Growers of cherry tomatoes lose pickers at the height of the season. A small group of greenhouses and their shared workshop want a cherry tomato harvesting robot to run beside their staff. It travels along one crop row on the heating pipes, picks single ripe fruit from one side and fills a standard crate. Fruit is sold loose, with or without its calyx, and must not be bruised. At the end of a row the robot drives over the concrete path, and an operator sets it on the next pair of pipes.

The workshop has a saw, a bench drill and hand tools, buys in other work, and will alter each machine as trials teach it. This is a middle-priced trial machine: cost matters, but less than easy repair. The greenhouse is warm and damp, with wet pipes, falling leaves and people in the aisle. The robot must stop for anyone in its way.

| Need | Target or limit |
|---|---|
| Built per year | 5 |
| Pipes, lying on the ground | 34 to 51 mm diameter, 600 mm between centres |
| Size with picker drawn in | at most 2,400 long, 850 wide, 2,300 mm high |
| Mass without fruit | at most 200 kg |
| Fruit | 25 to 35 mm, 10 to 25 g |
| Load at the picking end | 0.1 kg |
| Picking zone at each stop | out to 550 mm from the track's centre line, 850 to 1,350 mm high, 450 mm along the row |
| Crate | 600 x 400 x 200 mm, carrying 240 N |
| Shelf for the operator's laptop | 50 N |
| Picking rate | 5 kg an hour |
| Speed on pipes | at least 0.3 m/s |
| Work on one charge | 3 hours |
| Push of the picker on a person | at most 60 N |
| Air temperature | up to 35 °C |

**Design reasoning**

## What the row asks for

At 15 g a fruit, 5 kg an hour is 333 fruits, or 10.8 s each. The machine, a full crate and a laptop weigh about (154 + 24.5 + 5) x 9.81 = 1,800 N. That load goes through the wheels, and partly through whatever steers the machine on concrete. The crop side must stay open over the whole picking zone, so structure and guides belong on the aisle side.

## Choices that set the layout

| Question | Chosen | Rejected | Why it loses |
|---|---|---|---|
| Taking the fruit | Suction through a soft mouth and a hose | Gripper and cutter | It must find a thin stalk. From 1,350 mm down to the crate's rim at 586 and back also takes 1,528 / 400 = 3.8 s per fruit, and 2 x 0.4 / 1 = 0.8 s more to gain and lose speed, 4.6 s in all |
| Moving the mouth | Three straight slides | Jointed arm | The zone's far corner is √(550² + 225² + 250²) = 645 mm from a central base. Two links of 322 mm swing past posts that leave 225 mm a side |
| Pipes and floor | Rail wheel and tyre on one axle | Rail wheels that retract | They need a lift at each wheel; this needs one lift at the front |
| Raising the picker | Ball screw | Belt | A broken belt drops the head |

## Two wheels on every axle

The rail wheel's tread is 244 mm across and the tyre 300 mm. On pipes of 34 to 51 mm the tyre hangs 34 + 122 − 150 = 6 mm to 23 mm clear. On concrete the 272 mm flange clears the floor by 14 mm.

The rail wheel sits 133 mm outside its bearing. With a third of the weight on one wheel, 600 N, the 20 mm axle sees 600 x 133 / 783 = 102 MPa, a third of C45's yield of 305. Fatigue of the turning axle, at bearing seat and keyways, must still be worked out before release.

Each rear gearmotor gives 0.64 N m x 100 x 0.63 = 40 N m, or 328 N at the tread. Rolling drag at 3% of the weight is 54 N for the whole cart. At 30 rpm it travels at 0.38 m/s.

For turning, a screw jack lowers two castors ahead of the front axle. From the drawn pose they touch after 50 mm and lift the front through the remaining 60 mm. The jack's 2,000 N exceeds the whole 1,800 N, of which the castors carry only part. The rear wheels then steer by their difference.

## A picker hung from the aisle wall

Two rails, 670 mm apart in height, carry an upright mast along the row. The lift runs on the mast, and the reach runs across it.

- **Traverse and reach:** 0.32 N m x 5 x 0.95 on a 15.9 mm pulley radius gives 95 N. About 15 kg of traversing mass could gain speed at 6 m/s², but at 4 m/s² that alone takes the 60 N allowed on a person. The controller keeps both axes to 2 m/s², which takes 15 x 2 = 30 N, and allows them 50 N beyond that: up to 80 N on a person who blocks them.
- **Lift:** 2π x 0.64 x 0.9 / 0.010 = 360 N. Even 10 kg of lift, reach and head weigh only 98 N. The turning screw, 1.56 kg, counts as another ½ x 1.56 x (2π x 8 / 10)² = 20 kg, so the controller keeps the lift to 1 m/s², which takes 30 N beside what the motor's own rotor needs. A brake holds them with the power off.
- **Ends of travel:** the traverse coasts in with ½ x 15 x 0.5² = 1.9 J. A 190 N/mm rubber pad takes this in 4.5 of its 10 mm.

A push of 50 N along the row at full reach acts 738 mm from the lift plate. At the 140 x 5 mm bend that is 36,900 / 583 = 63 MPa, and 101 at 80 N, against 5052-H32's yield of 193, so strength is no problem. Two 8 mm ribs are there for stiffness.

## Pulling a fruit and stopping it softly

The silicone mouth ends in a thin diaphragm with a 20 mm hole. A fruit shuts it, and 20 kPa pulls with 6 N. As the hole stretches over a 35 mm fruit, this rises to 19 N. The fruit should part from its calyx and slip into a 40 mm bore.

A fruit of 22 g at an estimated 9.8 m/s carries 1.1 J. An elbow or hard wall would bruise it, so the inlet points straight at soft foam. Stopping in 55 mm takes 1.06 / 0.055 = 19 N on average. A flap stays shut while the blower draws. At each pause it opens, and fruit rolls down a chute into the crate.

A bought canister vacuum cleaner supplies the suction. Its price is an inverter and 100 V aboard, with earth leakage protection.

## Pieces made five at a time

No piece repays large tooling. Slotted profile lets the workshop move things after a trial; a welded frame doesn't.

| Pieces | Material | Process and what it asks |
|---|---|---|
| Frame, mast, reach bars | aluminium 6063-T6 | Sawn; square ends, tapped cores, straight cross holes |
| Tub, brackets, lift plate, hood | aluminium 5052-H32 | Laser and bend; inside radii and corner reliefs |
| Carriage, jack and motor plates | aluminium 6061-T6 | Laser-cut flat; some drilled and tapped |
| Bearing blocks; motor stand and hubs | aluminium 6061-T6 | Milled; turned, seats bored in one setting |
| Axles; rail wheels | steel C45; acetal | Turned; axles also ground and keyed |
| Outrigger plate and gussets | stainless steel 304 | Laser, bend and weld |
| Nozzle, head block, chute, camera housing | PA12 | Powder printing; sealed where fruit passes |
| Shade, fruit baffle | ASA | Filament printing |
| Panels; decks; separator | ASA; plywood; acrylic | Laser-cut sheet; the separator's floor is sawn |
| Mouth | silicone | Moulded; parts at rim and hole |

Bearings, guide rails, motors, jack, ball screw, tyred wheels, castors and electrics are bought, except for one small input and output board.

## Power low, computers high

The 17 kg battery lies between the axles with its fuses, contactors, inverter and wheel driver. It stores 25.6 x 80 = 2,048 Wh; at an estimated 600 W that lasts 3.4 hours. A fan moves 60 m³/h past 105 W of heat, so the tub warms by 105 / (60 / 3,600 x 1.2 x 1,005) = 5 K.

The computer and servo drivers sit under the hood, away from splashes. Fixed cables follow the posts. Those to the lift hang in loops with legs 190 mm apart. The fruit hose stretches, so it doesn't sag into the crate.

Range sensors at both ends slow and then stop the cart. Stop buttons, the front bumper and a rear switching edge cut drive power.

## Building and reaching things again

The lower frame and power tub come first, then axles built on the bench, the upper chassis and the battery. Posts and roof follow. The mast goes in with lift and reach already on it, then the suction head, and after that outrigger, rack, suction line, shelf, cables and covers. The hatch under the crate lifts off without tools to reach the fuses and battery. One end screw frees both wheels of an axle. The separator's lid brings out screen and foam for washing.

## Check against the brief

| Target | Verdict |
|---|---|
| 5 a year | Met: only the mouth needs a mould |
| Pipes | Met on level ground: flanges have 7 to 12 mm of play a side, tyres clear by 6 to 23 mm; on the thinnest pipes, a bump of over 6 mm touches them, so growers must say how even their ground is |
| Size | Met: 2,142 long; 676 wide, 740 with both castors swung out; 2,071 high, about 2,125 with the front jacked up |
| Mass | To be tested: 154 kg estimated; a heavier build near 180 kg still passes |
| Fruit, bruising | To be tested: whether the pull frees the fruit, and whether the head's 60° bend, the foam or the 235 mm fall from chute to crate mat bruises it |
| 0.1 kg at the picking end | Met: even all 99 N of lift, head and load at 738 mm put 99 x 738 / 90 = 812 N on a guide block rated at 11,400 N |
| Picking zone | Met: out to 615 mm, 780 to 1,480 high, 500 along |
| Crate, 240 N | Met: about 4 MPa in the 6 mm deck, of some 10 that plywood bears for long in the damp |
| Shelf, 50 N | Met: 50 x 403 / 4 over 6,966 mm³ gives 0.7 MPa, of the same 10 |
| 5 kg an hour | To be tested: full strokes of all axes take about 4 of the 10.8 s, more if slowed for the 60 N push |
| 0.3 m/s | Met: 0.38 m/s |
| 3 hours | To be tested: 3.4 estimated when new; below 88% of its capacity the battery must be replaced |
| 60 N push | Missed so far: the controller is set to 50 N beyond what speeds the axes up, but the drives can give more, 15 kg at 0.5 m/s strikes with 1.9 J, and the lift, with its screw counted, with at least ½ x 30 x 0.4² = 2.4 J. Before release each drive needs a force cut-out that holds its push, beyond the weight it carries, below 60 N, and the picker must be slowed or padded until a measured blow stays below 60 N too |
| 35 °C | To be tested, also in damp air, above all under the hood, where the servo drivers have no sealing specified |
| Stopping for people | Missed so far: the range sensors' stop is to be tested on wet pipes, and the bumpers behind them neither cover the full width nor stop the cart from full speed |
| Middle price | Not costed |

The model still lacks the full-width bumpers, the wider stance, the changes for the 60 N push and the lift's lower speed or longer lead. All these weak spots stay open:

- The bumper can't stop the cart from full speed by itself, and its 530 mm doesn't cover the full width. Before release both ends need full-width bumpers that give by more than the stopping distance, still to be measured on wet pipes, within the 2,400 mm allowed.
- On its tyres, the empty cart lifts a wheel at a sideways push of about 1,510 x 0.228 / 1.5 = 230 N at 1.5 m height. Before release its stance must be widened within the 850 mm allowed, to withstand a push still to be worked out, also when jacked up; tyres set outside the rail wheels hang further from their bearings, so the axles must be checked anew.
- Turning on the spot has little force in hand: an estimated 90 N at the castors against 80 N needed. On wet concrete, at a friction of 0.5 instead of 0.6, it is 75 N, so the wider stance must raise it.
- The lift screw turns at 2,400 rpm with over 800 mm free. Even a plain 16 mm rod, simply held, whirls there at about 2,900 rpm, and 80% of that is the usual limit, so the lift must be slowed or its screw given a longer lead, then tested.

design.py (build123d, millimetres) builds the pieces and their assembly, and ends with product, the parts list, where each made piece names the folder of its shop programs. Its other words: bodies: what moves as one, the first standing still; joins: how the copies of a body hold; joints: a tree, each at 0 in the pose drawn; stops: copies that meet at the end of a range; couples: gears, screws, belts and cables; rolls: how it runs on the floor; cables: drawn only; order: each copy with the way it comes from, and how far; show: about six seconds of the product at work; along: threaded on before the wire is fixed; beside: lies by the product; limbs: a latch, tab or flap that bends as part of its piece; carries: the load of its use; yearly: how many are made in a year; spec: the ratings, loads, sizes and flows of such a product; drives: what moves each axis; tools: tool points with their payload. Part 1 of 7:

FILE: design.py
"""Suction-type cherry tomato harvesting robot: a slotted-profile cart on pipe rails, with a lifting castor outrigger and a three-axis picker."""

import functools
import math
from collections import defaultdict, namedtuple
from contextlib import contextmanager

from build123d import *

# x runs across the row with the aisle at +x, y along the row with the outrigger at -y.

X, Y, Z = Vector(1, 0, 0), Vector(0, 1, 0), Vector(0, 0, 1)
SIDES = (1, -1)  # aisle side, crop side
LOW = (Align.CENTER, Align.CENTER, Align.MIN)
HIGH = (Align.CENTER, Align.CENTER, Align.MAX)

# ---------------------------------------------------------------- standard sizes
CLEAR = {3: 3.4, 4: 4.5, 5: 5.5, 6: 6.6, 8: 9}  # clearance holes
PITCH = {3: 0.5, 4: 0.7, 5: 0.8, 6: 1, 8: 1.25}
SCREW_LENGTHS = (6, 8, 10, 12, 14, 16, 20, 25, 30, 35, 40, 45, 50, 55, 60)
HEADS = {  # head diameter and height
    "Button screw": {3: (5.7, 1.65), 4: (7.6, 2.2), 5: (9.5, 2.75), 6: (10.5, 3.3), 8: (14, 4.4)},  # ISO 7380
    "Cap screw": {3: (5.5, 3), 4: (7, 4), 5: (8.5, 5), 6: (10, 6), 8: (13, 8)},  # ISO 4762
}
NUTS = {4: (7, 3.2, 5), 6: (10, 5.2, 7)}  # ISO 10511: across flats, height of the hexagon, height over the nylon ring
WASHERS = {  # outside, bore, thickness; a slot washer reaches over the slot's room to the profile's walls
    "Washer M4": (9, 4.3, 0.8), "Large washer M5": (15, 5.3, 1.2), "Large washer M6": (18, 6.4, 1.6), "Large washer M8": (24, 8.4, 2), "Slot washer M6": (25, 6.4, 3), "Slot washer M8": (25, 8.4, 3),
}

# Slotted profile, 40 series with slot 8 and 20 series with slot 6. floor: from a cell's centre; grip: least screw length past the face.
Series = namedtuple("Series", "slot lip room floor web wall core tap tap_depth radius grip")
SERIES = {40: Series(8.2, 2.1, 21, 6.2, 1.1, 1.5, 6.8, 8, 24, 3, 5.5), 20: Series(6.2, 1.6, 11, 3.9, 1.0, 1.6, 4.2, 5, 18, 1.5, 4)}
HAMMER = {40: (16, 7.8, 4.2, 1.8, 1.6), 20: (10, 5.8, 3.1, 1.5, 1.3)}  # length, width, thickness, bevel, neck
BRACKET = {40: (38, 28, 5, 20, 6), 20: (20, 17, 3, 12, 5)}  # leg, width, wall, hole from the corner, screw
SLIDE_NUT_W, SLIDE_NUT_T, SLIDE_NUTS = 16, 7, {"Slide nut": 20, "Long slide nut": 50}  # M8; the long one spreads 2.2 kN along the lips
KEY_HOLE = 6  # lets the hexagon key through to a screw whose head lies in the slot
STEP_HOLE = 15  # lets an M8 cap screw's head down to the profile's solid core: 9 kN on 69 mm2, and nothing on the lips
DOWEL_D, DOWEL_FIT, DOWEL_L, DOWEL_SEAT, DOWEL_SLOT = 10, 0.02, 17, 6, 11  # dowel sleeves p6 round M8 screws, in H7 holes
CAP_T, CAP_PIN_L, CAP_GRIP, BOX_TAP = 3, 6, 0.04, 12
INSERT_D, INSERT_HOLE = 5, 8  # the hole for an M4 heat-set insert, and its depth

# Profile rail 15 with standard blocks
RAIL_W, RAIL_H, RAIL_WAIST, RAIL_PITCH, RAIL_SINK = 15, 15, 11, 60, 5.3
GUIDE_H, BLOCK_W, BLOCK_L, BLOCK_STEEL, BLOCK_GAP, BLOCK_HOLES, BLOCK_TAP = 28, 34, 61.4, 39.4, 4.3, 26, 5
BUFFER_W, BUFFER_H, BUFFER_T = 30, 22, 10  # a rubber pad astride the rail, 190 N/mm: the coasting traverse, 1.9 J, squeezes it by 4.5
STOP_BLOCK_L, STOP_BLOCK_HOLES = 30, (9, 23)
SENSOR_W, SENSOR_H, SENSOR_FOOT, SENSOR_ASIDE, SENSOR_TRIP = 12, 26, 1.5, 11, 2  # it trips so far past the working travel

# ---------------------------------------------------------------- chassis
POST_X, BEAM_X = 245, 315
BAY = 2 * POST_X - 40  # clear width between the posts
WALL_X = POST_X + 20
CHASSIS_TOP, FRONT_Y, REAR_Y = 380, -265, 1330
CHASSIS_BOTTOM = CHASSIS_TOP - 80
END_BEAM_YS = (FRONT_Y + 20, REAR_Y - 20)
DECK_BAR_YS = (120, 742)
TIE_YS = (250, 440)  # black plates between the inner and the outer beams
TIE_L, TIE_W, TIE_T = 98, 50, 3
AXLE_Z, AXLE_YS = 150, (-150, 1020)
PILLOW_H, PILLOW_BOLTS, PILLOW_FOOT, PILLOW_RING, PILLOW_SHORT = 33.3, 95, 14, 31, 12.7  # UCP204
LOW_TOP = AXLE_Z - PILLOW_H
BEARING_X = 165  # both wheels of an axle sit outside its bearings, and slide off its end
BEARING_RAIL_Y = (AXLE_YS[0] - 70, AXLE_YS[1] + 70)
AXLE_BAR_YS = [y + b * PILLOW_BOLTS / 2 for y in AXLE_YS for b in SIDES]
LOW_BAR_YS = (40, 830)  # the hangers stand on them
SKIRT_RAIL_Y, SKIRT_POST_YS = (0, LOW_BAR_YS[1] + 20), (170, 490, 640)  # the last post backs the isolator
SKIRT_L, SKIRT_H, SKIRT_T = 490, 175, 2
SKIRT_HOLES = [(10 + y - SKIRT_POST_YS[0], v, "v") for y in SKIRT_POST_YS for v in (25, 140)]
ISOLATOR_AT, ISOLATOR_HOLES = (420, 115), [(-26, 0), (26, 0)]
DECK_T, DECK_X, REAR_DECK_T, REAR_DECK_X = 6, POST_X - 4, 8, POST_X + 11  # both lie on the inner beams; 800 N on the rear one give 17 MPa
REAR_DECK_HOLES = [(a * POST_X, y, "v") for a in SIDES for y in (790, 1200)] + [(a * 150, END_BEAM_YS[1], "u") for a in SIDES]
GUIDE_SCREW_X, CRATE_GUIDE_L = 80, 200
CRATE, CRATE_WALL, CRATE_INSET, MAT_T = (400, 600, 200), 3, 10, 8  # Euro crate with a foam mat
CRATE_AT = (BAY / 2 - 2 - CRATE[0] / 2, sum(DECK_BAR_YS) / 2)  # between the front mullion and a lip that it is lifted over
CRATE_LIP = (20, 300, 9)
CRATE_LIP_X = CRATE_AT[0] - (CRATE[0] + CRATE_LIP[0]) / 2 - 1
CRATE_LIP_HOLES = [(CRATE_LIP_X, CRATE_AT[1] + a * 120) for a in SIDES]

# Wheels and axles; places along an axle are counted from the centre line
TYRE_D, TYRE_W, TYRE_X, RIM_D = 300, 65, 228, 190
TYRE_GROOVES, TYRE_GROOVE = range(-20, 21, 10), (2.5, 3)  # a ribbed tread: the grooves across it, their width and depth
# For pipes of 34 to 51 at 600 gauge: a plain tread with one flange, inside, and 7 to 12 of play a side. The tyres clear the ground by 6 to 23, and by the ties' height more.
RAIL_WHEEL_X, RAIL_WHEEL_W = 298, 68
RAIL_WHEEL_D, TREAD_D, FLANGE_TIP, FLANGE_ROOT, DISH_D, WEB_T = 272, 244, 6, 12, 228, 7  # 300 N on the flange give 13 MPa in the plain web
RAIL_WHEEL_EDGE, FLANGE_RELIEF = 2, 10  # the dish opens out behind the flange
HUB_PLAY, HUB_NECK = 0.04, (32, 18, 6)  # the neck meets the tyre's hub: diameter, length, and the rise behind it
HUB_NOSE = (34, WEB_T + 3)  # beyond the rail wheel's web: diameter, and the spigot's length before it
HUB_D, HUB_FLANGE_D, HUB_FLANGE_T, HUB_PCD, HUB_START, HUB_END = 44, 84, 8, 68, 258, 322
AXLE_BORE, AXLE_D, AXLE_TAP = 20, 19.98, 20  # 20 h7
KEY_W, KEY_L, KEY_SEAT, KEY_TOP = 6, 32, 3.5, 12.8  # DIN 6885 A 6 x 6
PILLOW_LONG = PILLOW_RING - PILLOW_SHORT
INNER_BEARING_XS = {"Drive axle": 28, "Idle axle": 75}
GEARBOX_X, GEARBOX_W, GEARBOX_D, GEARBOX_PCD, GEARBOX_TAP = 95, 72, 82, 60, 12  # it rides on the axle between the bearings
AXLES = {name: (x - PILLOW_LONG, keys) for (name, x), keys in zip(INNER_BEARING_XS.items(), ((GEARBOX_X, TYRE_X, RAIL_WHEEL_X), (TYRE_X, RAIL_WHEEL_X)))}  # inner end, keys
AXLE_END = HUB_END - 0.5  # short of the hub, so that the end washer clamps the stack
SPACER_D, SPACER_WALL, SPACER_L = 25, 2, BEARING_X - INNER_BEARING_XS["Idle axle"] - PILLOW_RING
MOTOR_PLATE_T, BUSH_AT, BUSH_D, BUSH_L = 5, (-130, -PILLOW_H - 20), 20, 18  # the gearbox's torque arm ends in a rubber bush on the bearing rail
CHOCK_AT, CHOCK_W, CHOCK_H = (222, -345, 0), 75, 105

# Battery and power gear lie in a tub that reaches up under the chassis, with the deck as its hatch: length, width, height and place
TRAY_T, TRAY_R, TRAY_X, TRAY_Y = 1.2, 1.2, BAY / 2 + 7, (DECK_BAR_YS[0] - 10, DECK_BAR_YS[1] + 10)
TRAY_TOP, TRAY_H = LOW_TOP + TRAY_T, 222
TRAY_HOLES = [(a * BEARING_X, y, "v") for a in SIDES for y in (128, 737)]
TRAY_DRAINS = [(0, 130), (0, 730)]
TRAY_PORTS = {f"{side} {wall}": port for side, a in zip(("aisle", "crop"), SIDES) for wall, port in (
    ("front", (Vector(a * 150, TRAY_Y[0], 250), -Y)), ("side", (Vector(a * TRAY_X, 500, 236), X * a)), ("rear", (Vector(a * 200, TRAY_Y[1], 200), Y)))}
# A fan in the rear wall blows 60 m3/h through two filters, past the battery first and the inverter last: the tub's 105 W warm it by 5 K
FAN, FAN_T, FAN_PORT, FAN_HOLES = 120, 25, 114, [(a * 52.5, b * 52.5) for a in SIDES for b in SIDES]  # 120 mm fan frame
VENTS, GRILLE_T, GRILLE_H = [(Vector(0, y, 240), Y * a) for y, a in zip(TRAY_Y[::-1], SIDES)], 3, 10  # inlet and outlet
BATTERY, BATTERY_Y, BATTERY_POLES = (400, 170, 205), 610, [(a * 115, -55) for a in SIDES]
STRAP_W, STRAP_T, STRAP_PAD, STRAP_GAP, STRAP_SCREW = 24, 1.5, 6, 4, 102  # the foam pad is squeezed by a third
STRAP_HOLES = [(a * BEARING_X, BATTERY_Y + b * STRAP_SCREW) for a in SIDES for b in SIDES]
BATTERY_STOP_L, BATTERY_STOP_X = 80, BATTERY[0] / 2 + 12
BATTERY_STOP_HOLES = [(a * BATTERY_STOP_X, BATTERY_Y + b * 25) for a in SIDES for b in SIDES]
EARTH_AT = (90, 135)
Gear = namedtuple("Gear", "size places")
TRAY_GEAR = {
    "Inverter": Gear((250, 140, 70), [(-60, 215)]),
    "Blower relay": Gear((45, 58, 26), [(200, 220)]),
    "Fuse holder": Gear((36, 90, 34), [(200, 430)]),
    "Logic fuse": Gear((18, 50, 28), [(125, 440)]),
    "Contactor": Gear((46, 62, 70), [(200, 325), (130, 325)]),
    "Precharge unit": Gear((40, 60, 30), [(70, 335)]),
    "Bus bar": Gear((44, 130, 36), [(-200, 390)]),
    "Wheel driver": Gear((130, 150, 40), [(-55, 385)]),
}

# ---------------------------------------------------------------- posts, roof frame, panels and hood
POST_YS = (60, REAR_Y - 20)
EAVES, ROOF = 1770, 2070
ROOF_RAIL_Z, ROOF_RAIL_Y = EAVES + 20, -355
ROOF_BAR_YS = (ROOF_RAIL_Y + 20, POST_YS[0], 380, POST_YS[1])
TRAVERSE_ZS = (1120, ROOF_RAIL_Z)
MULLION_YS, WINDOW_BAR_ZS = (500, 915), (960, 720)
PANEL_T, PANEL_Z = 1.5, (440, ROOF_RAIL_Z + 15)
PANEL_H = PANEL_Z[1] - PANEL_Z[0]
WINDOW_Y, WINDOW_TOP = (MULLION_YS[0] + 20, MULLION_YS[1] - 10), TRAVERSE_ZS[0] + 17
PANEL_SEAM_Y = 700  # where the two aisle panels meet over the window
PANEL_ROWS, MULLION_ROWS = (470, 900, 1300, 1700), (470, 800, 1060)
# Two green blades are screwed to the window's bars, flush with their outer faces: a shade against the low sun stands on the upper bar,
# and a baffle hangs from the lower one down to the crate's rim, so that no fruit bounces out. Each is drawn along its bar, and away from it.
BLADE_T, BLADE_FOOT = 2, (18, 4)
SHADE_Y, SHADE, SHADE_HOLES = WINDOW_Y[0] + 10, [(0, 0), (230, 0), (230, 8), (30, 92), (0, 92)], (30, 170)
BAFFLE_Y, BAFFLE, BAFFLE_HOLES = 760, [(0, 0), (150, 0), (150, 104), (0, 116), (-84, 108)], (25, 125)
LEAD_D, LEAD_HOLDER_Y, LEAD_DROP, LEAD_EYE, LEAD_STALK, LEAD_SCREW = 5, 720, 60, 18, (8, 5), 13  # the camera's lead is pushed into an eye under the upper bar
THIN_T, THIN_R = 0.8, 1  # the cable fence's and the screen's sheet
HOOD_T, ROOF_T, FLOOR_T, HOOD_SEAM_Y = 0.8, 0.8, 4, -310
HOOD_BOTTOM = EAVES - FLOOR_T
HOOD_X, HOOD_REAR = WALL_X + PANEL_T + HOOD_T, REAR_Y + PANEL_T + HOOD_T
HOOD_H = ROOF - HOOD_BOTTOM
NOSE_Y, NOSE_CUT, NOSE_ANGLE, NOSE_R = -432, 83, 40, 25
NOSE_CORNER_Y = NOSE_Y + NOSE_CUT * math.tan(math.radians(NOSE_ANGLE))
NOSE_SCREW_Y, HOOD_SCREW_YS, HOOD_END_XS = -330, (-280, 160, 620, 800, 1240), (-130, 130)
# The flat roof is bonded to an angle along each wall, and lifts off with them: flat leg, hanging leg, wall
ROOF_ANGLE, ROOF_SCREW_Z, CLINCH_HOLE = (10, 20, 1.2), ROOF - 13, 5.4  # the hole for an M4 clinch nut
SIDE_ANGLE_L, SIDE_ANGLE_Y, END_ANGLE_L = 1640, (HOOD_SCREW_YS[0] + HOOD_SCREW_YS[-1]) / 2, 340
ROOF_SEAL, SEAM_SEAL_W = (14, 7, 1), 12  # the roof's seal laps over the walls: width on the roof, drip edge, thickness
FLOOR_SLOT_X, FLOOR_NOTCH_X = 55, 180  # the mast runs in the slot along the aisle wall
FENCE_Y, FENCE_FOOT, FENCE_H = (480, 1240), 20, 32  # it keeps the traverse's cable loops out of that slot
FENCE_HOLES = [(FLOOR_SLOT_X - 12, y) for y in (510, 860, 1210)]
FLOOR_HOLES = [(x, y, "u") for x in (-150, 150) for y in ROOF_BAR_YS[:3]] + [(x, ROOF_BAR_YS[3], "u") for x in (-150, 25)] + [(-POST_X, y, "v") for y in (700, 1050)]
FLOOR_PORTS, FLOOR_PORT_D = [(-150, 5), (-20, 5)], 30  # cable ways
RESET_AT, RESET_D = (-80, -378), 19  # the safety relay's reset button, behind the foam guard
TAPE_XS, TAPE_YS = (-20, 32, 84), ((-225,), (-325, -55))  # on the front, and on the aisle and the crop side
GUARD_R, GUARD_OUT, GUARD_RISE, GUARD_UNDER, GUARD_ENDS = 33, 29, 20, 20, (-200, -30)
TAPE_W, TAPE_T, TAPE_RISE, TAPE_UNDER = 50, 0.3, 90, 78
HOOD_GEAR = {
    "Vision computer": Gear((210, 160, 75), [(-105, -220)]),
    "Servo driver": Gear((46, 120, 110), [(x, -230) for x in (60, 120, 180)]),  # their sockets and the computer's look back into 180 of free room
    "Network switch": Gear((100, 70, 28), [(-50, 125)]),
    "Converter": Gear((74, 74, 32), [(62, 305), (140, 305)]),
    "Safety relay": Gear((45, 100, 90), [(-170, 220)]),
    "Terminal block": Gear((130, 44, 42), [(90, 140)]),
}
BOARD, BOARD_AT, STANDOFF_H = (100, 70, 1.6), (-30, 270), 10
BOARD_PLUGS = [(-28, -27), (-8, -27), (12, -27), (32, -27), (-42, 8)]  # supply, blower relay, lamp, fruit beam, USB
STUDS = {"Blower relay": 2, "Fuse holder": 2, "Logic fuse": 2, "Contactor": 2, "Precharge unit": 2, "Bus bar": 8, "Terminal block": 9}
BOARD_HOLES = [(a * 45, b * 30) for a in SIDES for b in SIDES]

# ---------------------------------------------------------------- front rack and shelf
UPRIGHT_X, UPRIGHT_Y, RACK_TOP = 235, FRONT_Y - 20, 740
RACK_Z, UPRIGHT_BOLTS = RACK_TOP - 20, (20, 60)
ARM_X, RACK_FRONT = 185, -478
RACK_BAR_Y = RACK_FRONT + 20
LEG_Y = END_BEAM_YS[0]
STAY_ZS = (RACK_TOP + 10, RACK_TOP + 30)  # the side bars before and behind the legs
RACK_GUSSET_T = UPRIGHT_X - ARM_X - 40  # it fills the gap between arm and upright, and takes the jack's moment
RACK_GUSSET_ARM, RACK_GUSSET_LEG = [(y, RACK_Z, "u") for y in (-425, -372)], [(UPRIGHT_Y, RACK_Z - z, "v") for z in (36, 63)]
RACK_DECK_T, RACK_DECK_W, RACK_DECK_Y = 9, 424, (RACK_FRONT + 42, -85)
RACK_DECK_WINDOW = (-75, 115, -210, -130)  # under the cleaner
RACK_DECK_HOLES = [(a * ARM_X, -415, "v") for a in SIDES] + [(x, UPRIGHT_Y, "u") for x in (-60, 150)]
SHELF_TOP, SHELF_T, SHELF_W, SHELF_Y, SHELF_R = 1135, 9, 516, (-452, 35), 15
SHELF_BAR_Z, SHELF_BAR_YS = SHELF_TOP - SHELF_T - 10, (-433, -30)
SHELF_HOLES = [(a * 220, y, "u") for a in SIDES for y in SHELF_BAR_YS]
LAPTOP, LAPTOP_AT, LID_H, LID_TILT = (312, 215, 15), (58, -312), 196, 20
PAD_AT, PAD_TURN = (-189, -259), -4
# The game controller's grips are lofted through ovals: place along it, middle across and up, half width and half height. Its two shells part just over their middles.
GRIP_ROWS = [(26, 46, 32, 12, 7), (19, 46, 33, 19, 11), (3, 48, 34, 22, 12), (-16, 51, 33, 20, 13), (-34, 56, 28, 17, 15), (-50, 60, 18, 14, 16), (-61, 62, 11, 11, 11.5), (-67, 63, 8, 4, 5)]
GAME_PAD_BRIDGE, GAME_PAD_H, GAME_PAD_PARTING = (96, 52, 20), 44, 1
TRIGGER, TRIGGER_AT = (17, 16), (46, 12)
STICK_AT, STICK_D, STICK_H, BUTTONS_AT, BUTTON_D, BUTTON_PCD, TOUCH_PAD = (21, -13), 17, 10, (48, 1), 8, 20, (44, 20)
STOP_BOX, STOP_Z = (62, 105, 75), 1370
RACK_STOP, RACK_STOP_AT = (58, 48, 48), (122, -402)
STOP_PLATE_T, TAB_T = 1.5, 4
HUB_Z, USB_HUB, USB_HUB_HOLES = 1235, (64, 88, 24), [(0, a * 12, "v") for a in SIDES]
JACK_DRIVER, JACK_DRIVER_Z = (30, 100, 62), 565
CONDUIT_AT, CONDUIT_D, CONDUIT_L, CONDUIT_CLIP_Z = (208, 12, 425), 44, 320, 560

# ---------------------------------------------------------------- outrigger
OUT_TRAVEL = (-110, 20)
SLIDER_X, SLIDER_Z, OUT_BLOCKS_Z, OUT_BLOCK_PITCH = 190, (262, 614), 393, 80
GUIDE_PLATE_T, GUIDE_SCREW_ZS = 8, (398, 458)
SLIDER_BACK = FRONT_Y - 40 - GUIDE_PLATE_T - GUIDE_H
OUT_BACK = SLIDER_BACK - 80
OUT_T, OUT_R, OUT_W, OUT_D, OUT_H, OUT_Z = 2.5, 3, 612, 203, 128, 367
OUT_BAR_ZS = (OUT_Z + 22, OUT_Z + OUT_H - 20)
OUT_SCREWS = [(x, z) for z, xs in zip(OUT_BAR_ZS, ((-155, -105, 0, 105, 155), (-140, 0, 140))) for x in xs]  # the castors pull on the lower row
OUT_WINDOWS = [(a * x, z, w, h) for a in SIDES for x, z, w, h in ((86, 56, 148, 40), (247, 72, 68, 72))]  # middle, width, height
OUT_NOTCH = (110, 72)
GUSSET_XS, GUSSET_TOP, GUSSET_TOE, GUSSET_RIM = (SLIDER_X, 301), 12, 20, 20  # the inner toes stand behind the bumper bar, as its stops
CASTOR_X, CASTOR_Y, CASTOR_TRAIL, CASTOR_DROP = 200, -530, 60, 207
CASTOR_SWIVELS = (12, 33)
CASTOR_PLATE, CASTOR_HOLES = (166, 166, 4), [(a * x, b * 70) for a in SIDES for b in SIDES for x in (48, 74)]  # a pair of M6 in each corner
CASTOR_D, CASTOR_W, CASTOR_RIM_D, CASTOR_FORK, CASTOR_GROOVES = 220, 65, 125, 84, 36  # pneumatic 2.50-4
BUMPER_L, BUMPER_Y, BUMPER_LINK_X, BUMPER_SCREW_XS = 530, OUT_BACK - OUT_D - 18, 72, range(-200, 201, 100)
BUMPER_W, BUMPER_H, BUMPER_GRIP, BUMPER_WALL = 26, 22, 3.5, 3  # a hollow D, which gives by 13
LINK_L, LINK_W, LINK_HOLES = 96, 26, (45, 75)
MOUNT_D, MOUNT_H, MOUNT_STUD = 10, 10, 10  # the bumper floats on four rubber mounts, and some 70 N push it onto its switches
BUMPER_Z = OUT_Z + 2 * OUT_T + MOUNT_H + 10
BUMPER_GEAR, PLUNGER_Z, PLUNGER_GAP = {"Bumper switch": Gear((26, 36, 22), [(a * 106, -604) for a in SIDES])}, 16, 0.5
RANGER, RANGER_EYE, RANGER_HOLES = (56, 18, 24), 15, [(a * 36, 0, "u") for a in SIDES]  # a range sensor hangs under each end of the cart, on its centre line
JUNCTION, JUNCTION_X = (56, 18, 14), -175  # the black lead ends in it, on the bumper bar
EDGE_L, EDGE_W, EDGE_H, EDGE_Z = 590, 26, 60, CHASSIS_BOTTOM + 20  # the rear switching edge
EDGE_RAIL_H, EDGE_RAIL_T, EDGE_RAIL_GAP, EDGE_RAIL_HOLES = 11, 1.5, 14, [(x, 0, "u") for x in (-250, 0, 250)]
REAR_STOP_Z = 1100
JACK_Y, JACK_BODY, JACK_H, JACK_HOLES = OUT_BACK + 20, 76, 100, 52
JACK_TUBE_D, JACK_TUBE_TOP, JACK_SCREW_D, JACK_SCREW_L, JACK_FOOT, JACK_FOOT_HOLES = 42, 935, 20, 330, (72, 30, 10), 52
JACK_PLATE_W, JACK_PLATE_T, JACK_PLATE_FORK = 140, 8, (80, 45)  # behind the jack it is a fork, with 44 MPa in its arms at 2 kN
JACK_PLATE_HOLES = [(a * 55, y - JACK_Y, "u") for a in SIDES for y in (RACK_BAR_Y, UPRIGHT_Y)]
JACK_TOP = RACK_TOP - 40 - JACK_PLATE_T

# ---------------------------------------------------------------- picker
MAST_Y, MAST_Z, REACH_Z, NOZZLE_Z = 1100, (842, 1815), 1632, 1440
WORKING = {"traverse": (-490, 10), "lift": (-660, 40), "reach": (0, 320)}
OVERRUN = {"traverse": 20, "lift": 10, "reach": 8}  # on to the buffers; from full speed the drives stop 12, 7 and 6 past the limit sensors
TRAVERSE, LIFT, REACH = [(low - OVERRUN[axis], high + OVERRUN[axis]) for axis, (low, high) in WORKING.items()]
TRAVERSE_PITCH, LIFT_PITCH, REACH_PITCH = 120, 90, 62  # between two blocks
SLIDE_T, TRAVERSE_PLATE_W, TRAVERSE_FLAG_W = 6, 170, 314
TRAVERSE_PLATE_HOLES = [(a * 20, v, "v") for a in SIDES for v in (-40, -75)]
TRAVERSE_PLATE_X = POST_X - 20 - GUIDE_H - SLIDE_T
MAST_BACK = TRAVERSE_PLATE_X
MAST_X, MAST_FACE = MAST_BACK - 20, MAST_BACK - 40
LIFT_FACE = MAST_FACE - GUIDE_H
LIFT_PLATE_T, LIFT_PLATE_R, LIFT_PLATE_H, LIFT_WING = 5, 6.5, 140, 113
# Two ribs brace the lift plate's wing against its back, each over the middle of a guide block
RIB_T, RIB_Z, RIB_LEGS, RIB_TIP, RIB_CHORD, RIB_RELIEF, RIB_TAP = 8, LIFT_PITCH / 2, (105, 103), 17, 20, 8, 11
RIB_WING_TAPS, RIB_BACK_TAPS = (25, 95), (19, 93)  # from the inside corner
SCREW_X, SCREW_OFF = 155, 75  # the ball screw stands behind the mast
SCREW_D, SCREW_LEAD = 16, 10
BALL_NUT_D, BALL_NUT_L, BALL_NUT_FLANGE, BALL_NUT_PCD = 28, 57, (48, 40, 10), 38
NUT_BLOCK, NUT_BLOCK_HOLES, NUT_BLOCK_TAPS = (58, 54, 36), [(a * 20, b * 10) for a in SIDES for b in SIDES], (12, 11)
HEAD_T, FOOT_T, BEARING_W = 22, 12, 8
STAND_PILOT = (27.98, 2)  # the motor stand centres in the bearings' seat, and holds their outer rings down
BEARINGS = {6000: (10, 15.1, 26), 6001: (12, 17.1, 28)}  # bore, inner ring, outside
END_BLOCK_FAR, HEAD_RIM, FOOT_RIM = (MAST_BACK - 1 - SCREW_X, -40 - SCREW_OFF), 33, 19  # their corner on the mast, and how far each reaches past the screw
HEAD_WINDOW_D, HEAD_WINDOWS = 26, [(-15, -62), (-15, -96)]
MAST_CORES = [(MAST_X - SCREW_X, a * 20 - SCREW_OFF) for a in SIDES]
SCREW_SHOULDER = MAST_Z[1] + HEAD_T - STAND_PILOT[1] - 2 * BEARING_W
SCREW_L, SCREW_THREAD_L, SCREW_END_L = SCREW_SHOULDER - MAST_Z[0], 11, 16
LOCK_SPACER, LOCK_NUT = (16, 1), (18, 6)
SERVO_SIDE, SERVO_L, SERVO_PILOT, SERVO_PCD, SERVO_SHAFT, SERVO_FLANGE = 60, 150, 50, 70, (14, 30), 8  # 60 mm servo flange
STAND_D, STAND_H, STAND_WAIST, STAND_FLANGE, STAND_BORE, STAND_LIP, STAND_PORT = 82, 62, 48, 10, 36, (24, 5), 12
COUPLING_D, COUPLING_L, COUPLING_Z, COUPLING_SCREWS = 30, 35, 12, (7, 28)
SHAFT_FLAT, SET_SCREW_L = 0.5, 6
BEAM_BACK, BEAM_END_T = -52, 4  # the reach beam's back from the mast's middle, and the plates on its ends
WING_HOLES = [(x, v) for x in (25, 90) for v in (-20, 20)]
CARRIAGE_X, CARRIAGE_W, ARM_Z, REACH_ARM_X = 100, 104, 1534, (-292, 155)
BEAM_X1, BEAM_X0 = [CARRIAGE_X - end + a * ((REACH_PITCH + BLOCK_L) / 2 + BUFFER_T) for end, a in zip(REACH, SIDES)]
CARRIAGE_BACK = BEAM_BACK - 20 - GUIDE_H
CARRIAGE_HOLES = [(a * 40, ARM_Z - REACH_Z + v, "u") for a in SIDES for v in (0, 20)]

# HTD 5M belt, 15 wide, on pulleys of 20 teeth
BELT_PITCH, BELT_W, BELT_BACK, BELT_LAND, BELT_TOOTH = 5, 15, 1.17, 0.57, 2.06
PULLEY_TEETH, PULLEY_OD, PULLEY_FLANGE, PULLEY_HUB, PULLEY_FACE, PULLEY_START = 20, 30.69, (36, 1.5), (23, 8), 17, 7
PULLEY_R = PULLEY_TEETH * BELT_PITCH / (2 * math.pi)
BELT_PLANE = PULLEY_START + PULLEY_FLANGE[1] + PULLEY_FACE / 2  # the hub looks outward, so that the belt runs close to the gearbox
TRAVERSE_PULLEY_YS, REACH_PULLEY_XS = (440, 1280), (154, -276)
ANGLE_T, ANGLE_R, ANGLE_W, ANGLE_FOOT, ANGLE_H, ANGLE_SLOT, ANGLE_AXIS = 4, 5, 64, 62, 61, 48, 34.9  # motor and idler brackets
ANGLE_HOLES = [(ANGLE_SLOT, a * 18, "v") for a in SIDES]
NIP_GAP = 2.3  # from the tips of the belt's teeth
NIP_GUARD, NIP_AT, NIP_HOLES = (12, round(2 * (PULLEY_R - BELT_LAND - BELT_TOOTH - NIP_GAP)), 24), 24.5, (-6.5, 6.5)  # it fills the belt's loop beside each pulley, 0.5 off the flanges
GEARHEAD_D, GEARHEAD_PILOT, GEARHEAD_PCD, GEARHEAD_SHAFT = 42, 25, 35, 10  # 42 mm planetary gearbox
CLAMP, CLAMP_HOLES = (25, 34, 6), 25
BELT_BLOCK, BELT_BLOCK_Y, BELT_BLOCK_HOLES, BELT_BLOCK_TAP = (36, 34, 14), -68, 20, 12
BELT_BLOCK_TOP = ROOF_RAIL_Z + 20 + ANGLE_AXIS - PULLEY_R - BELT_BACK
CABLE_CLAMP, CABLE_GROOVES = (16, -28, 22, 16), ((13, 12), (-11, 8), (-21, 8))  # length, from and to across, height; place and diameter of each cable
BEAM_CLAMP_X, ARM_CLAMP_X, HEAD_CLAMP_Y, ROOF_CLAMP_X, HEAD_CLAMP_TAP = -62, 0, SCREW_OFF, -120, 11
CLAMP_BLOCK_T = 35  # it holds the lift's loop clear of the lift plate and its ribs; the loops' legs hang 190 apart, which is a radius of 8 diameters

# Suction head: an upright body under the arm. Its places are counted from the nozzle's seat on the black head block, on the nozzle's axis.
# The white nozzle ends flush with the arm, and the green camera housing and the black head box hang side by side under the block.
HEAD_X, BORE, NOZZLE_D, NOZZLE_L, COLLAR = -180, 40, 48, 100, (82, 19)
MOUTH_X = HEAD_X - NOZZLE_L
HEAD_BLOCK, HEAD_BLOCK_R = (56, 64), 8  # length, and side of its square
HEAD_SEAT, HEAD_LUG_T, HEAD_RIB_T = -20, 10, 4  # its ribbed lug lies against the arm's back
HEAD_LUG_HOLES = [(HEAD_BLOCK[0] / 2 + a * 15, ARM_Z - NOZZLE_Z - v) for a in SIDES for v in (0, 20)]
# The block's tail turns on three bores' radius to the middle of the hose's sweep, and holds it above the crate
TAIL_RUN, TAIL_BEND, TAIL_END, HOSE_TURN, HOSE_RISE = 20, 120, 26, 60, 10
TAIL = X.rotate(Axis.Z, -HOSE_TURN).rotate(Axis.X, HOSE_RISE)
KNEE = TAIL_BEND * math.tan(math.radians(HOSE_TURN / 2))  # from the bend's start to where its two straights meet
BARB, HOSE_CUFF = 1, (58, 50, 22)  # a cuff's outside, its length, and how far it is pushed on
FRUIT_HOSE_D, CUFF_SOCKET = 47, 25  # the hose screws so far into the cuff on its own helix
# A trumpet on each cuff takes the taut hose's turn, on a radius that a fruit of 35 passes. It lies inside the turn, so that the fruit meets only the soft hose
TRUMPET_R, TRUMPET_TURN, TRUMPET_WALL, TRUMPET_SEAT, TRUMPET_THROAT = 70, 80, 2, (57.5, 25), 47.6
BEAM_SENSOR_D, BEAM_SENSOR_HEAD = 6, (9, 10)  # a light beam across the collar counts the fruit
# A fruit of 25 to 35 shuts the hole in the lip's diaphragm, so that all 20 kPa act on it: 6 N at first, and 10 to 19 N as the hole stretches over it.
# It parts from its calyx and slips through. The open hole passes 24 L/s, 19 m/s in the bore, where a fruit floats at 13.
LIP_L, LIP_GRIP, LIP_T, LIP_MOUTH, LIP_SEAT = 31, 16, 2.5, 58, 46.5
DIAPHRAGM_HOLE, DIAPHRAGM_T, DIAPHRAGM_DIP = 20, 0.7, 6
HEAD_PLATE_T, HEAD_PLATE_HOLES = 3, [(x, a * 16) for x in (18, 46) for a in SIDES]  # on the block's back
HOUSING_ROWS = [(-50, -28, 22, 48), (-112, -28, 22, 48), (-150, -28, 14, 40)]  # level, from and to along the nozzle, depth from the plate
HOUSING_R, HOUSING_WALL, HOUSING_SCREWS, HOUSING_WINDOW = 10, 2.5, [(15, -57), (-21, -108)], (34, 20)
SLEEVE_D, NECK_D, NECK_L, NECK_AT = 26, 31, 16, (-12, 11)  # the green sleeve is pushed into the housing's neck
CAMERA_LEAD_AT, HARNESS_Z = (7, 26), -100  # where the camera's lead leaves the housing's floor, and the harness its side
HEAD_CAMERA, HEAD_CAMERA_AT, HEAD_CAMERA_HOLES = (23, 42), (-12, -80), (-10, 10)
HEAD_BOX_AT, HEAD_BOX = (44, -99), (40, 98, 44)
# The main camera and its lamp hang under the traverse beam, ahead of the mast's run. The camera's 90 by 65 degrees take in the whole picking band
CAMERA_GEAR = {"Depth camera": Gear((26, 124, 29), [(0, 380)]), "Lamp": Gear((24, 170, 26), [(0, 215)])}
CAMERA_PLATE_W, CAMERA_PLATE_T, CAMERA_PLATE_HOLES = 26, 3, [(0, y, "v") for y in (118, 309, 454)]

# ---------------------------------------------------------------- suction line
VACUUM_AT, VACUUM_WHEEL_D, VACUUM_TRACK = (-135, -235), 132, 244
VACUUM_ROWS = [(-62, 160, -18, 105, 48), (-52, 208, -38, 128, 56), (-22, 234, -46, 141, 58), (66, 240, -46, 146, 58),
               (160, 232, -36, 146, 58), (222, 206, 2, 142, 54), (256, 150, 30, 136, 46)]  # x, width, bottom, top, corner radius
VACUUM_SEAM, VACUUM_WALL, FAN_Z = 66, 3, 50
TIE_DOWN_X, TIE_DOWN, TIE_DOWN_Y = VACUUM_SEAM + 8, (10, 2), 135  # the rubber strap beside the seam: width and thickness, and its screws
BATTEN = (16, 280, 9)  # one lies on each side of the cleaner's wheels
HOSE_Z, CUFF_D, HOSE_D, HOSE_WALL, HOSE_STRETCH, HOSE_RIB = 900, 88, 56, 4, 0.05, 1.5
INLET_Z = HOSE_Z - RACK_TOP - RACK_DECK_T - VACUUM_WHEEL_D / 2
BULKHEAD_T, BULKHEAD_Z, BULKHEAD_WINDOW = 1.5, (700, 990), (-205, 30, 40, 250)
BULKHEAD_HOLES = [(a * POST_X, v, "v") for a in SIDES for v in (25, 265)]
BOX_X, BOX_Z, BOX, BOX_T = 62, 700, (146, 132, 250), 6  # the separator; 20 kPa give 4.5 MPa at its corners
AIR_PORT, FRUIT_PORT = (108, HOSE_Z - BOX_Z), (88, 124)  # in the front wall, and in the crop side
BOX_SCREWS = [(30, 80), (BOX[0] - 30, 80)]
SPIGOT_D, SPIGOT_L, SPIGOT_FLANGE, SPIGOT_PCD = HOSE_D - 2 * HOSE_WALL, 25, (82, 4), 70
# The fruit comes in through a straight spigot, which slants toward the hose's sweep and aims at the pads
INLET_TURN, INLET_RISE, INLET_L, INLET_FLANGE, INLET_SLOT = 35, 8, 52, (72, 86), (58, 44)
INLET = (-X).rotate(Axis.Y, INLET_RISE).rotate(Axis.Z, -INLET_TURN)
INLET_BOLTS = [(a * 22, b * 35) for a in SIDES for b in SIDES]
# The sloping floor ends square in an outlet of the box's full width. The flap hangs plumb, 40 clear of it, until the blower's draught swings it shut.
SLOPE, OUTLET_H = 25, 90
UPHILL, OVERHANG = Vector(0, -1, 0).rotate(Axis.X, -SLOPE), Vector(0, 0, 1).rotate(Axis.X, -SLOPE)
TOE_Y, LINTEL_Z = BOX[1] - (OUTLET_H + BOX_T) * OVERHANG.Y, (OUTLET_H + BOX_T) * OVERHANG.Z
BOX_FLOOR_L = (TOE_Y - BOX_T) / OVERHANG.Z
FLAP, FLAP_ROOT, FLAP_HOLES = (BOX[0] - 3, 115, 0.5), 10, (-54, 0, 54)  # its screws stand so far above the lintel's edge
STRIP, FLAP_PLATE = (FLAP[0], 16, 2), (FLAP[0], 93, 1.5)  # the plate bears 20 kPa over the outlet
SEAL, SEAL_GAP, LUG = (8, 3), 2, (16, 40, 12)  # the lugs stop the lid when its seal is squeezed by a third
# Screen and pads hang from the lid, and lift out with it to be washed. The slots are 5 times the bore, and leaves drop off them at each pause.
SCREEN_X, SCREEN_W, SCREEN_Z, SCREEN_LIP, SCREEN_FLANGE = (10, BOX[0] - 9), 114, 162, 80, 26
SCREEN_SLOT, SCREEN_PITCH, SCREEN_SLOTS = (104, 4), 7, 15
SCREEN_HOLES = [(SCREEN_X[0] + 16, BOX[1] / 2 + a * 35) for a in SIDES]
# Four pads of soft foam, 25 kPa, stop the fastest fruit, 22 g at 9.8 m/s, in 55 of their 80, with 24 N spread over its whole face
PAD, PAD_LAYERS = (112, 66, 20), 4
CHUTE_T, CHUTE_H, CHUTE_FALL, CHUTE_END_Z = 2, 56, 17, 630 - BOX_Z  # the crate passes 35 under its end when it is lifted over the lip
CHUTE_ROWS = [(8, 0, BOX[0]), (165, 0, BOX[0]), (200, 0, BOX[0] - 30)]  # along, and from and to across
CHUTE_EAR, CHUTE_BOLTS = (112, 70, 4), [(22, 58), (98, 58)]  # 100 N on its end put 117 N on a bolt: 7 MPa in the ear, and 5 in the acrylic

# ---------------------------------------------------------------- the cut list
# holes: (along the bar, across it, drilled along "x" or "y", diameter); taps: 0 for the cores at its start, 1 for those at its end
# A hole whose axis has a sign is stepped from that side, for the head of a screw that goes into another bar's core.
Bar = namedtuple("Bar", "size cells length holes taps dowelled", defaults=((), (), False))
BOTH = (0, 1)
INNER_Y, INNER_L = END_BEAM_YS[0] + 20, END_BEAM_YS[1] - END_BEAM_YS[0] - 40
HANGER_HOLES = [(y - INNER_Y, 0, "+x", 9) for y in LOW_BAR_YS]
BARS = {
    "Bearing rail": Bar(40, 1, BEARING_RAIL_Y[1] - BEARING_RAIL_Y[0], [(y - BEARING_RAIL_Y[0], 0, "+y", 9) for y in AXLE_BAR_YS]),
    "Axle bar": Bar(40, 1, 2 * BEARING_X - 40, taps=BOTH),
    "Low bar": Bar(40, 1, 2 * BEAM_X + 40, [(BEAM_X + 20 + a * x, 0, axis, d) for a in SIDES for x, axis, d in ((BEARING_X, "x", 6.6), (POST_X, "-x", 9))]),
    "Skirt rail": Bar(20, 2, SKIRT_RAIL_Y[1] - SKIRT_RAIL_Y[0], [(y - SKIRT_RAIL_Y[0], 0, "x", 5.5) for y in SKIRT_POST_YS + LOW_BAR_YS]),
    "Skirt post": Bar(20, 1, CHASSIS_BOTTOM - LOW_TOP, taps=(0,)),
    "Hanger": Bar(40, 1, CHASSIS_TOP - 80 - LOW_TOP, taps=BOTH),
    "Inner beam": Bar(40, 1, INNER_L, HANGER_HOLES + [(y - INNER_Y, 0, "-x", 9) for y in MULLION_YS] + [(y - INNER_Y, 0, "+y", 9) for y in DECK_BAR_YS]),
    "Crop inner beam": Bar(40, 1, INNER_L, HANGER_HOLES + [(y - INNER_Y, 0, "-y", 9) for y in DECK_BAR_YS]),
    "Deck bar": Bar(40, 1, BAY, taps=BOTH),
    "End beam": Bar(40, 2, 2 * BEAM_X - 40, taps=BOTH),
    "Outer beam": Bar(40, 2, REAR_Y - FRONT_Y, [(y - FRONT_Y, a * 20, "+y", 9) for y in END_BEAM_YS for a in SIDES]),
    "Battery stop": Bar(20, 1, BATTERY_STOP_L),
    "Crate guide": Bar(20, 1, CRATE_GUIDE_L, [(CRATE_GUIDE_L / 2 + a * GUIDE_SCREW_X, 0, "x", 5.5) for a in SIDES]),
    "Post": Bar(40, 1, EAVES - CHASSIS_TOP),
    "Mullion": Bar(40, 1, TRAVERSE_ZS[0] - 20 - CHASSIS_TOP, taps=BOTH),
    "Traverse beam": Bar(40, 1, POST_YS[1] - POST_YS[0] - 40, [(y - POST_YS[0] - 20, 0, "+x", 9) for y in MULLION_YS]),
    "Window bar": Bar(20, 1, MULLION_YS[1] - MULLION_YS[0] - 40),
    "Roof rail": Bar(40, 1, REAR_Y - ROOF_RAIL_Y, [(y - ROOF_RAIL_Y, 0, "y", KEY_HOLE) for y in ROOF_BAR_YS]),
    "Roof bar": Bar(40, 1, BAY, taps=BOTH),
    "Upright": Bar(40, 1, RACK_TOP - CHASSIS_BOTTOM, [(z, 0, "y", 9) for z in UPRIGHT_BOLTS] + [(z - CHASSIS_BOTTOM, 0, "y", 6.6) for z in GUIDE_SCREW_ZS]
                   + [(RACK_Z - CHASSIS_BOTTOM, 0, "+x", 9)]),
    "Rack beam": Bar(40, 1, 2 * UPRIGHT_X - 40, [(UPRIGHT_X - 20 + a * ARM_X, 0, "-y", 9) for a in SIDES], BOTH),
    "Rack arm": Bar(40, 1, UPRIGHT_Y - 20 - RACK_FRONT, [(20, 0, "y", KEY_HOLE)], (1,)),
    "Rack bar": Bar(40, 1, 2 * ARM_X - 40, taps=BOTH),
    "Rack cap bar": Bar(20, 2, 2 * POST_X - 20, taps=BOTH),
    "Front stay": Bar(20, 1, LEG_Y - 10 - RACK_BAR_Y, [(10, 0, "y", 5.5)], (1,)),
    "Rear stay": Bar(20, 1, POST_YS[0] - 20 - LEG_Y - 10, taps=(0,)),
    "Shelf leg": Bar(20, 1, SHELF_BAR_Z - 10 - CHASSIS_TOP, [(z - CHASSIS_TOP, 0, "y", 5.5) for z in STAY_ZS]),
    "Shelf rail": Bar(20, 1, POST_YS[0] - 20 - SHELF_BAR_YS[0] + 10, [(y - SHELF_BAR_YS[0] + 10, 0, "y", 5.5) for y in SHELF_BAR_YS]),
    "Shelf bar": Bar(20, 1, 2 * POST_X - 20, taps=BOTH),
    "Slider": Bar(40, 2, SLIDER_Z[1] - SLIDER_Z[0], [(z - SLIDER_Z[0], -20, "-y", 9) for z in OUT_BAR_ZS]),
    "Crop slider": Bar(40, 2, SLIDER_Z[1] - SLIDER_Z[0], [(z - SLIDER_Z[0], -20, "+y", 9) for z in OUT_BAR_ZS]),
    "Outrigger bar": Bar(40, 1, 2 * SLIDER_X - 40, taps=BOTH),
    "Bumper bar": Bar(20, 1, BUMPER_L),
    "Mast": Bar(40, 2, MAST_Z[1] - MAST_Z[0], taps=BOTH, dowelled=True),
    "Reach beam": Bar(20, 3, BEAM_X1 - BEAM_X0, taps=BOTH),
    "Reach arm": Bar(20, 3, REACH_ARM_X[1] - REACH_ARM_X[0]),
}
# Guide rails: travel and the pitch of their two blocks
RAILS = {"Traverse rail": (TRAVERSE, TRAVERSE_PITCH), "Lift rail": (LIFT, LIFT_PITCH), "Reach rail": (REACH, REACH_PITCH), "Outrigger rail": (OUT_TRAVEL, OUT_BLOCK_PITCH)}


# ================================================================ features that many pieces share
def frame_at(origin, z=Z, x=None):
    """The place with that origin and those axes."""
    return Location(Plane(origin, x_dir=x or (Y if abs(z.X) > 0.5 else X), z_dir=z))


def on_circle(pcd, count=4, start=45):
    return [(pcd / 2 * math.cos(math.radians(start + 360 * k / count)), pcd / 2 * math.sin(math.radians(start + 360 * k / count))) for k in range(count)]


def block_holes(pitch):
    """The screws of two guide blocks: along the rail, across it."""
    return [(a * pitch / 2 + b * BLOCK_HOLES / 2, c * BLOCK_HOLES / 2) for a in SIDES for b in SIDES for c in SIDES]


def gear_feet(size):
    """Two M4 holes in the base of a bought box."""
    return [(0, a * size[1] / 4) for a in SIDES] if size[1] >= size[0] else [(a * size[0] / 4, 0) for a in SIDES]


def gear_holes(table):
    return [(x + u, y + v) for gear in table.values() for x, y in gear.places for u, v in gear_feet(gear.size)]


def outline(points, radius=0):
    with BuildSketch(mode=Mode.PRIVATE) as face:
        with BuildLine():
            Polyline(*points, close=True)
        make_face()
        if radius:
            fillet(face.vertices(), radius)
    drawn = face.sketch.faces()[0]
    return drawn if drawn.normal_at().Z > 0 else -drawn


def rectangle(u0, u1, v0, v1, radius=0):
    return outline([(u0, v0), (u1, v0), (u1, v1), (u0, v1)], radius)


def plate(shape, thickness, *patterns, windows=()):
    """A flat piece on z = 0. Each pattern is a diameter and its places."""
    with BuildPart() as flat:
        with BuildSketch():
            add(shape)
            for window in windows:
                add(window, mode=Mode.SUBTRACT)
            for d, places in patterns:
                with Locations(*[p[:2] for p in places]):
                    Circle(d / 2, mode=Mode.SUBTRACT)
        extrude(amount=thickness)
    return flat.part


def folded(points, thickness, radius):
    """The section of a bent strip: one face runs through the points, the metal lies to their left, and radius is inside each bend."""
    ways = [(Vector(b) - Vector(a)).normalized() for a, b in zip(points, points[1:])]
    turns = [a.cross(b).Z for a, b in zip(ways, ways[1:])]
    lefts = [Z.cross(a + b) / (1 + a.dot(b)) for a, b in zip([ways[0], *ways], [*ways, ways[-1]])]
    near, far = [Vector(p) for p in points], [Vector(p) + n * thickness for p, n in zip(points, lefts)]
    with BuildSketch(mode=Mode.PRIVATE) as section:
        add(outline(near + far[::-1]))
        for a, b, turn in zip(near[1:], far[1:], turns):
            for corner, r in ((a, radius + thickness * (turn > 0)), (b, radius + thickness * (turn < 0))):
                fillet(section.vertices().sort_by_distance(corner)[0], r)
    return section.sketch


def turned(points):
    """A body of revolution about z, from (radius, z) points."""
    with BuildPart(mode=Mode.PRIVATE) as body:
        with BuildSketch(Plane.XZ):
            add(outline(points))
        revolve(axis=Axis.Z)
    return body.part


def rod(d, start, way, length):
    return Solid.make_cylinder(d / 2, length, Plane(start, z_dir=way))


def blind_tap(d, start, way, depth):
    """A tapped hole, with the three pitches that its drill goes deeper."""
    core, deep = d - PITCH[d], depth + 3 * PITCH[d]
    return frame_at(start, way) * turned([(0, 0), (d / 2, 0), (d / 2, depth), (core / 2, depth), (core / 2, deep), (0, deep + 0.3 * core)])


# ================================================================ slotted profiles
def cell_centres(bar):
    return [bar.size * (k - (bar.cells - 1) / 2) for k in range(bar.cells)]

@functools.cache
def bar_section(size, cells):
    s, h, centres = SERIES[size], size / 2, cell_centres(Bar(size, cells, 0))
    half = [(s.slot / 2, h + 1), (s.slot / 2, h - s.lip), (s.room / 2, h - s.lip), (s.room / 2, s.room / 2 + s.web), (s.floor - s.web, s.floor)]
    slot = outline(half + [(-u, v) for u, v in half[::-1]])
    side = h - s.room / 2 - s.wall
    quarter = [(side, h - s.wall), (side, h - side - s.web), (h - s.floor, s.floor - s.web)]
    right = quarter + [(u, -v) for u, v in quarter[::-1]]
    void = outline(right + [(-u, -v) for u, v in right])
    with BuildSketch(mode=Mode.PRIVATE) as section:
        RectangleRounded(size * cells, size, s.radius)
        with Locations(*[Location((c, 0), turn) for c in centres for turn in (0, 180)], Location((centres[0], 0), 90), Location((centres[-1], 0), 270)):
            add(slot, mode=Mode.SUBTRACT)
        with Locations(*[(c, 0) for c in centres]):
            Circle(s.core / 2, mode=Mode.SUBTRACT)
        for c in centres[1:]:
            with Locations((c - h, 0)):
                add(void, mode=Mode.SUBTRACT)
        if size == 40:  # hollow corners
            cell = side - s.wall
            with GridLocations(size * cells - 2 * s.wall - cell, size - 2 * s.wall - cell, 2, 2):
                RectangleRounded(cell, cell, s.radius - s.wall, mode=Mode.SUBTRACT)
    return section.sketch


def hole_axis(along, across, axis):
    """Where a cross hole meets the bar's middle plane, and the side that it is drilled from."""
    side = -1 if axis[0] == "-" else 1
    return (Vector(0, across, along), X * side) if axis[-1] == "x" else (Vector(across, 0, along), Y * side)


def slotted_bar(name):
    """A length of profile along z, its cells side by side along x."""
    bar = BARS[name]
    s = SERIES[bar.size]
    with BuildPart() as part:
        extrude(bar_section(bar.size, bar.cells), amount=bar.length, dir=Z)
        for along, across, axis, d in bar.holes:
            middle, out = hole_axis(along, across, axis)
            with Locations(frame_at(middle, out)):
                Cylinder(d / 2, bar.size * (bar.cells + 1), mode=Mode.SUBTRACT)
            if axis[0] in "+-":
                add(rod(STEP_HOLE, middle + out * s.floor, out, bar.size), mode=Mode.SUBTRACT)
        for end in bar.taps:
            with Locations(*[(c, 0, end * bar.length) for c in cell_centres(bar)]):
                Cylinder(s.tap / 2, 2 * s.tap_depth, mode=Mode.SUBTRACT)
                if bar.dowelled:
                    Cylinder(DOWEL_D / 2, 2 * DOWEL_SEAT, mode=Mode.SUBTRACT)
    return part.part


def make_axle_bar():
    return slotted_bar("Axle bar")


def make_bearing_rail():
    return slotted_bar("Bearing rail")


def make_low_bar():
    return slotted_bar("Low bar")


def make_skirt_rail():
    return slotted_bar("Skirt rail")


def make_skirt_post():
    return slotted_bar("Skirt post")


def make_hanger():
    return slotted_bar("Hanger")


def make_inner_beam():
    return slotted_bar("Inner beam")


def make_crop_inner_beam():
    return slotted_bar("Crop inner beam")


def make_deck_bar():
    return slotted_bar("Deck bar")


def make_end_beam():
    return slotted_bar("End beam")


def make_outer_beam():
    return slotted_bar("Outer beam")


def make_battery_stop():
    return slotted_bar("Battery stop")


def make_crate_guide():
    return slotted_bar("Crate guide")


def make_post():
    return slotted_bar("Post")


def make_mullion():
    return slotted_bar("Mullion")


def make_traverse_beam():
    return slotted_bar("Traverse beam")


def make_window_bar():
    return slotted_bar("Window bar")


def make_roof_rail():
    return slotted_bar("Roof rail")


def make_roof_bar():
    return slotted_bar("Roof bar")


def make_upright():
    return slotted_bar("Upright")


def make_rack_beam():
    return slotted_bar("Rack beam")


def make_rack_arm():
    return slotted_bar("Rack arm")


def make_rack_bar():
    return slotted_bar("Rack bar")


def make_rack_cap_bar():
    return slotted_bar("Rack cap bar")


def make_front_stay():
    return slotted_bar("Front stay")


def make_rear_stay():
    return slotted_bar("Rear stay")


def make_shelf_leg():
    return slotted_bar("Shelf leg")


def make_shelf_rail():
    return slotted_bar("Shelf rail")


def make_shelf_bar():
    return slotted_bar("Shelf bar")


def make_slider():
    return slotted_bar("Slider")


def make_crop_slider():
    return slotted_bar("Crop slider")


def make_outrigger_bar():
    return slotted_bar("Outrigger bar")


def make_bumper_bar():
    return slotted_bar("Bumper bar")


def make_mast():
    return slotted_bar("Mast")


def make_reach_beam():
    return slotted_bar("Reach beam")


def make_reach_arm():
    return slotted_bar("Reach arm")


# ================================================================ chassis pieces
def make_beam_tie():
    half = (BEAM_X - POST_X) / 2
    return plate(rectangle(-TIE_L / 2, TIE_L / 2, -TIE_W / 2, TIE_W / 2, 4), TIE_T, (6.6, [(a * half, 0) for a in SIDES]))


def make_skirt():
    u, v = ISOLATOR_AT
    return plate(rectangle(0, SKIRT_L, 0, SKIRT_H, 3), SKIRT_T, (5.5, SKIRT_HOLES), (36, [ISOLATOR_AT]), (4.5, [(u + a, v + b) for a, b in ISOLATOR_HOLES]))


def make_tray():
    """A floor on z = 0 with four walls bent up, and a relief in each corner."""
    bend, (front, rear) = TRAY_R + TRAY_T, TRAY_Y
    x, y0, y1, relief = TRAY_X - bend, front + bend, rear - bend, 1
    with BuildPart() as tub:
        with BuildSketch():
            add([rectangle(-x, x, y0 + relief, y1 - relief), rectangle(relief - x, x - relief, y0, y1)])
        extrude(amount=TRAY_T)
        for start, out, length in (((x, y1), X, y1 - y0), ((-x, y0), -X, y1 - y0), ((x, y0), -Y, 2 * x), ((-x, y1), Y, 2 * x)):
            with BuildSketch(Plane(start, x_dir=out, z_dir=out.cross(Z)).offset(relief)):
                with Locations((0, bend)):
                    Circle(bend)
                    Circle(TRAY_R, mode=Mode.SUBTRACT)
                    Rectangle(10, 10, align=(Align.MIN, Align.MAX), mode=Mode.INTERSECT)
                add(rectangle(TRAY_R, bend, bend, TRAY_H))
            extrude(amount=length - 2 * relief)
        for d, places in ((6.6, TRAY_HOLES + STRAP_HOLES + [EARTH_AT]), (5.5, BATTERY_STOP_HOLES), (4.5, gear_holes(TRAY_GEAR) + TRAY_DRAINS)):
            with Locations(*[p[:2] for p in places]):
                Hole(d / 2)
        add([rod(FLOOR_PORT_D, at - Z * LOW_TOP, -out, TRAY_T) for at, out in TRAY_PORTS.values()], mode=Mode.SUBTRACT)
        for d, places in ((FAN_PORT, [(0, 0)]), (CLEAR[4], FAN_HOLES)):
            add([rod(d, at + Vector(u, 0, v - LOW_TOP), -out, TRAY_T) for at, out in VENTS for u, v in places], mode=Mode.SUBTRACT)
    return tub.part


STRAP_HAT = (BATTERY[1] / 2 + 2, BATTERY[2] + STRAP_GAP, STRAP_SCREW + 9)  # half its inside width, its inside height, and the end of each foot


def make_battery_strap():
    y, top, end = STRAP_HAT
    with BuildPart() as strap:
        with BuildSketch(Plane.YZ):
            add(folded([(-end, 0), (-y, 0), (-y, top), (y, top), (y, 0), (end, 0)], STRAP_T, STRAP_T))
        extrude(amount=STRAP_W / 2, both=True)
        with Locations(*[(0, a * STRAP_SCREW) for a in SIDES]):
            Hole(3.3)
    return strap.part


def make_battery_pad():
    return plate(rectangle(-STRAP_W / 2, STRAP_W / 2, 10 - BATTERY[1] / 2, BATTERY[1] / 2 - 10, 3), STRAP_PAD)


def make_motor_plate():
    """The torque arm, drawn in y and z about the axle."""
    (y, z), eye = BUSH_AT, BUSH_D / 2 + 8
    shape = outline([(32, -30), (32, 32), (-32, 32), (y - eye, z + eye), (y - eye, z - eye), (y + eye, z - eye), (-78, -30)], 8)
    return plate(shape, MOTOR_PLATE_T, (38, [(0, 0)]), (6.6, on_circle(GEARBOX_PCD)), (BUSH_D, [BUSH_AT]))


def make_axle_spacer():
    return ring(SPACER_D, SPACER_D - 2 * SPACER_WALL, 0, SPACER_L)


def notched_edge(x, notches):
    """Up a deck's edge at x, round what stands on the inner beam."""
    inner = BAY / 2 - 1
    return [point for y0, y1 in notches for point in ((x, y0), (inner, y0), (inner, y1), (x, y1))]


def make_deck():
    """The hatch under the crate: it lifts off fuses and battery without tools, and the crate guides and beam ties keep it in place."""
    front, rear, half = DECK_BAR_YS[0] + 11, DECK_BAR_YS[1] - 11, TIE_W / 2 + 2
    side = [(DECK_X, front), *notched_edge(DECK_X, [(TIE_YS[0] - half, TIE_YS[0] + half), (TIE_YS[1] - half, MULLION_YS[0] + 22)]), (DECK_X, rear)]
    crop = [(-max(u, (POST_X + BEAM_X - TIE_L) / 2 - 1), v) for u, v in side[::-1]]
    return plate(outline(side + crop, 3), DECK_T, (4.5, CRATE_LIP_HOLES))
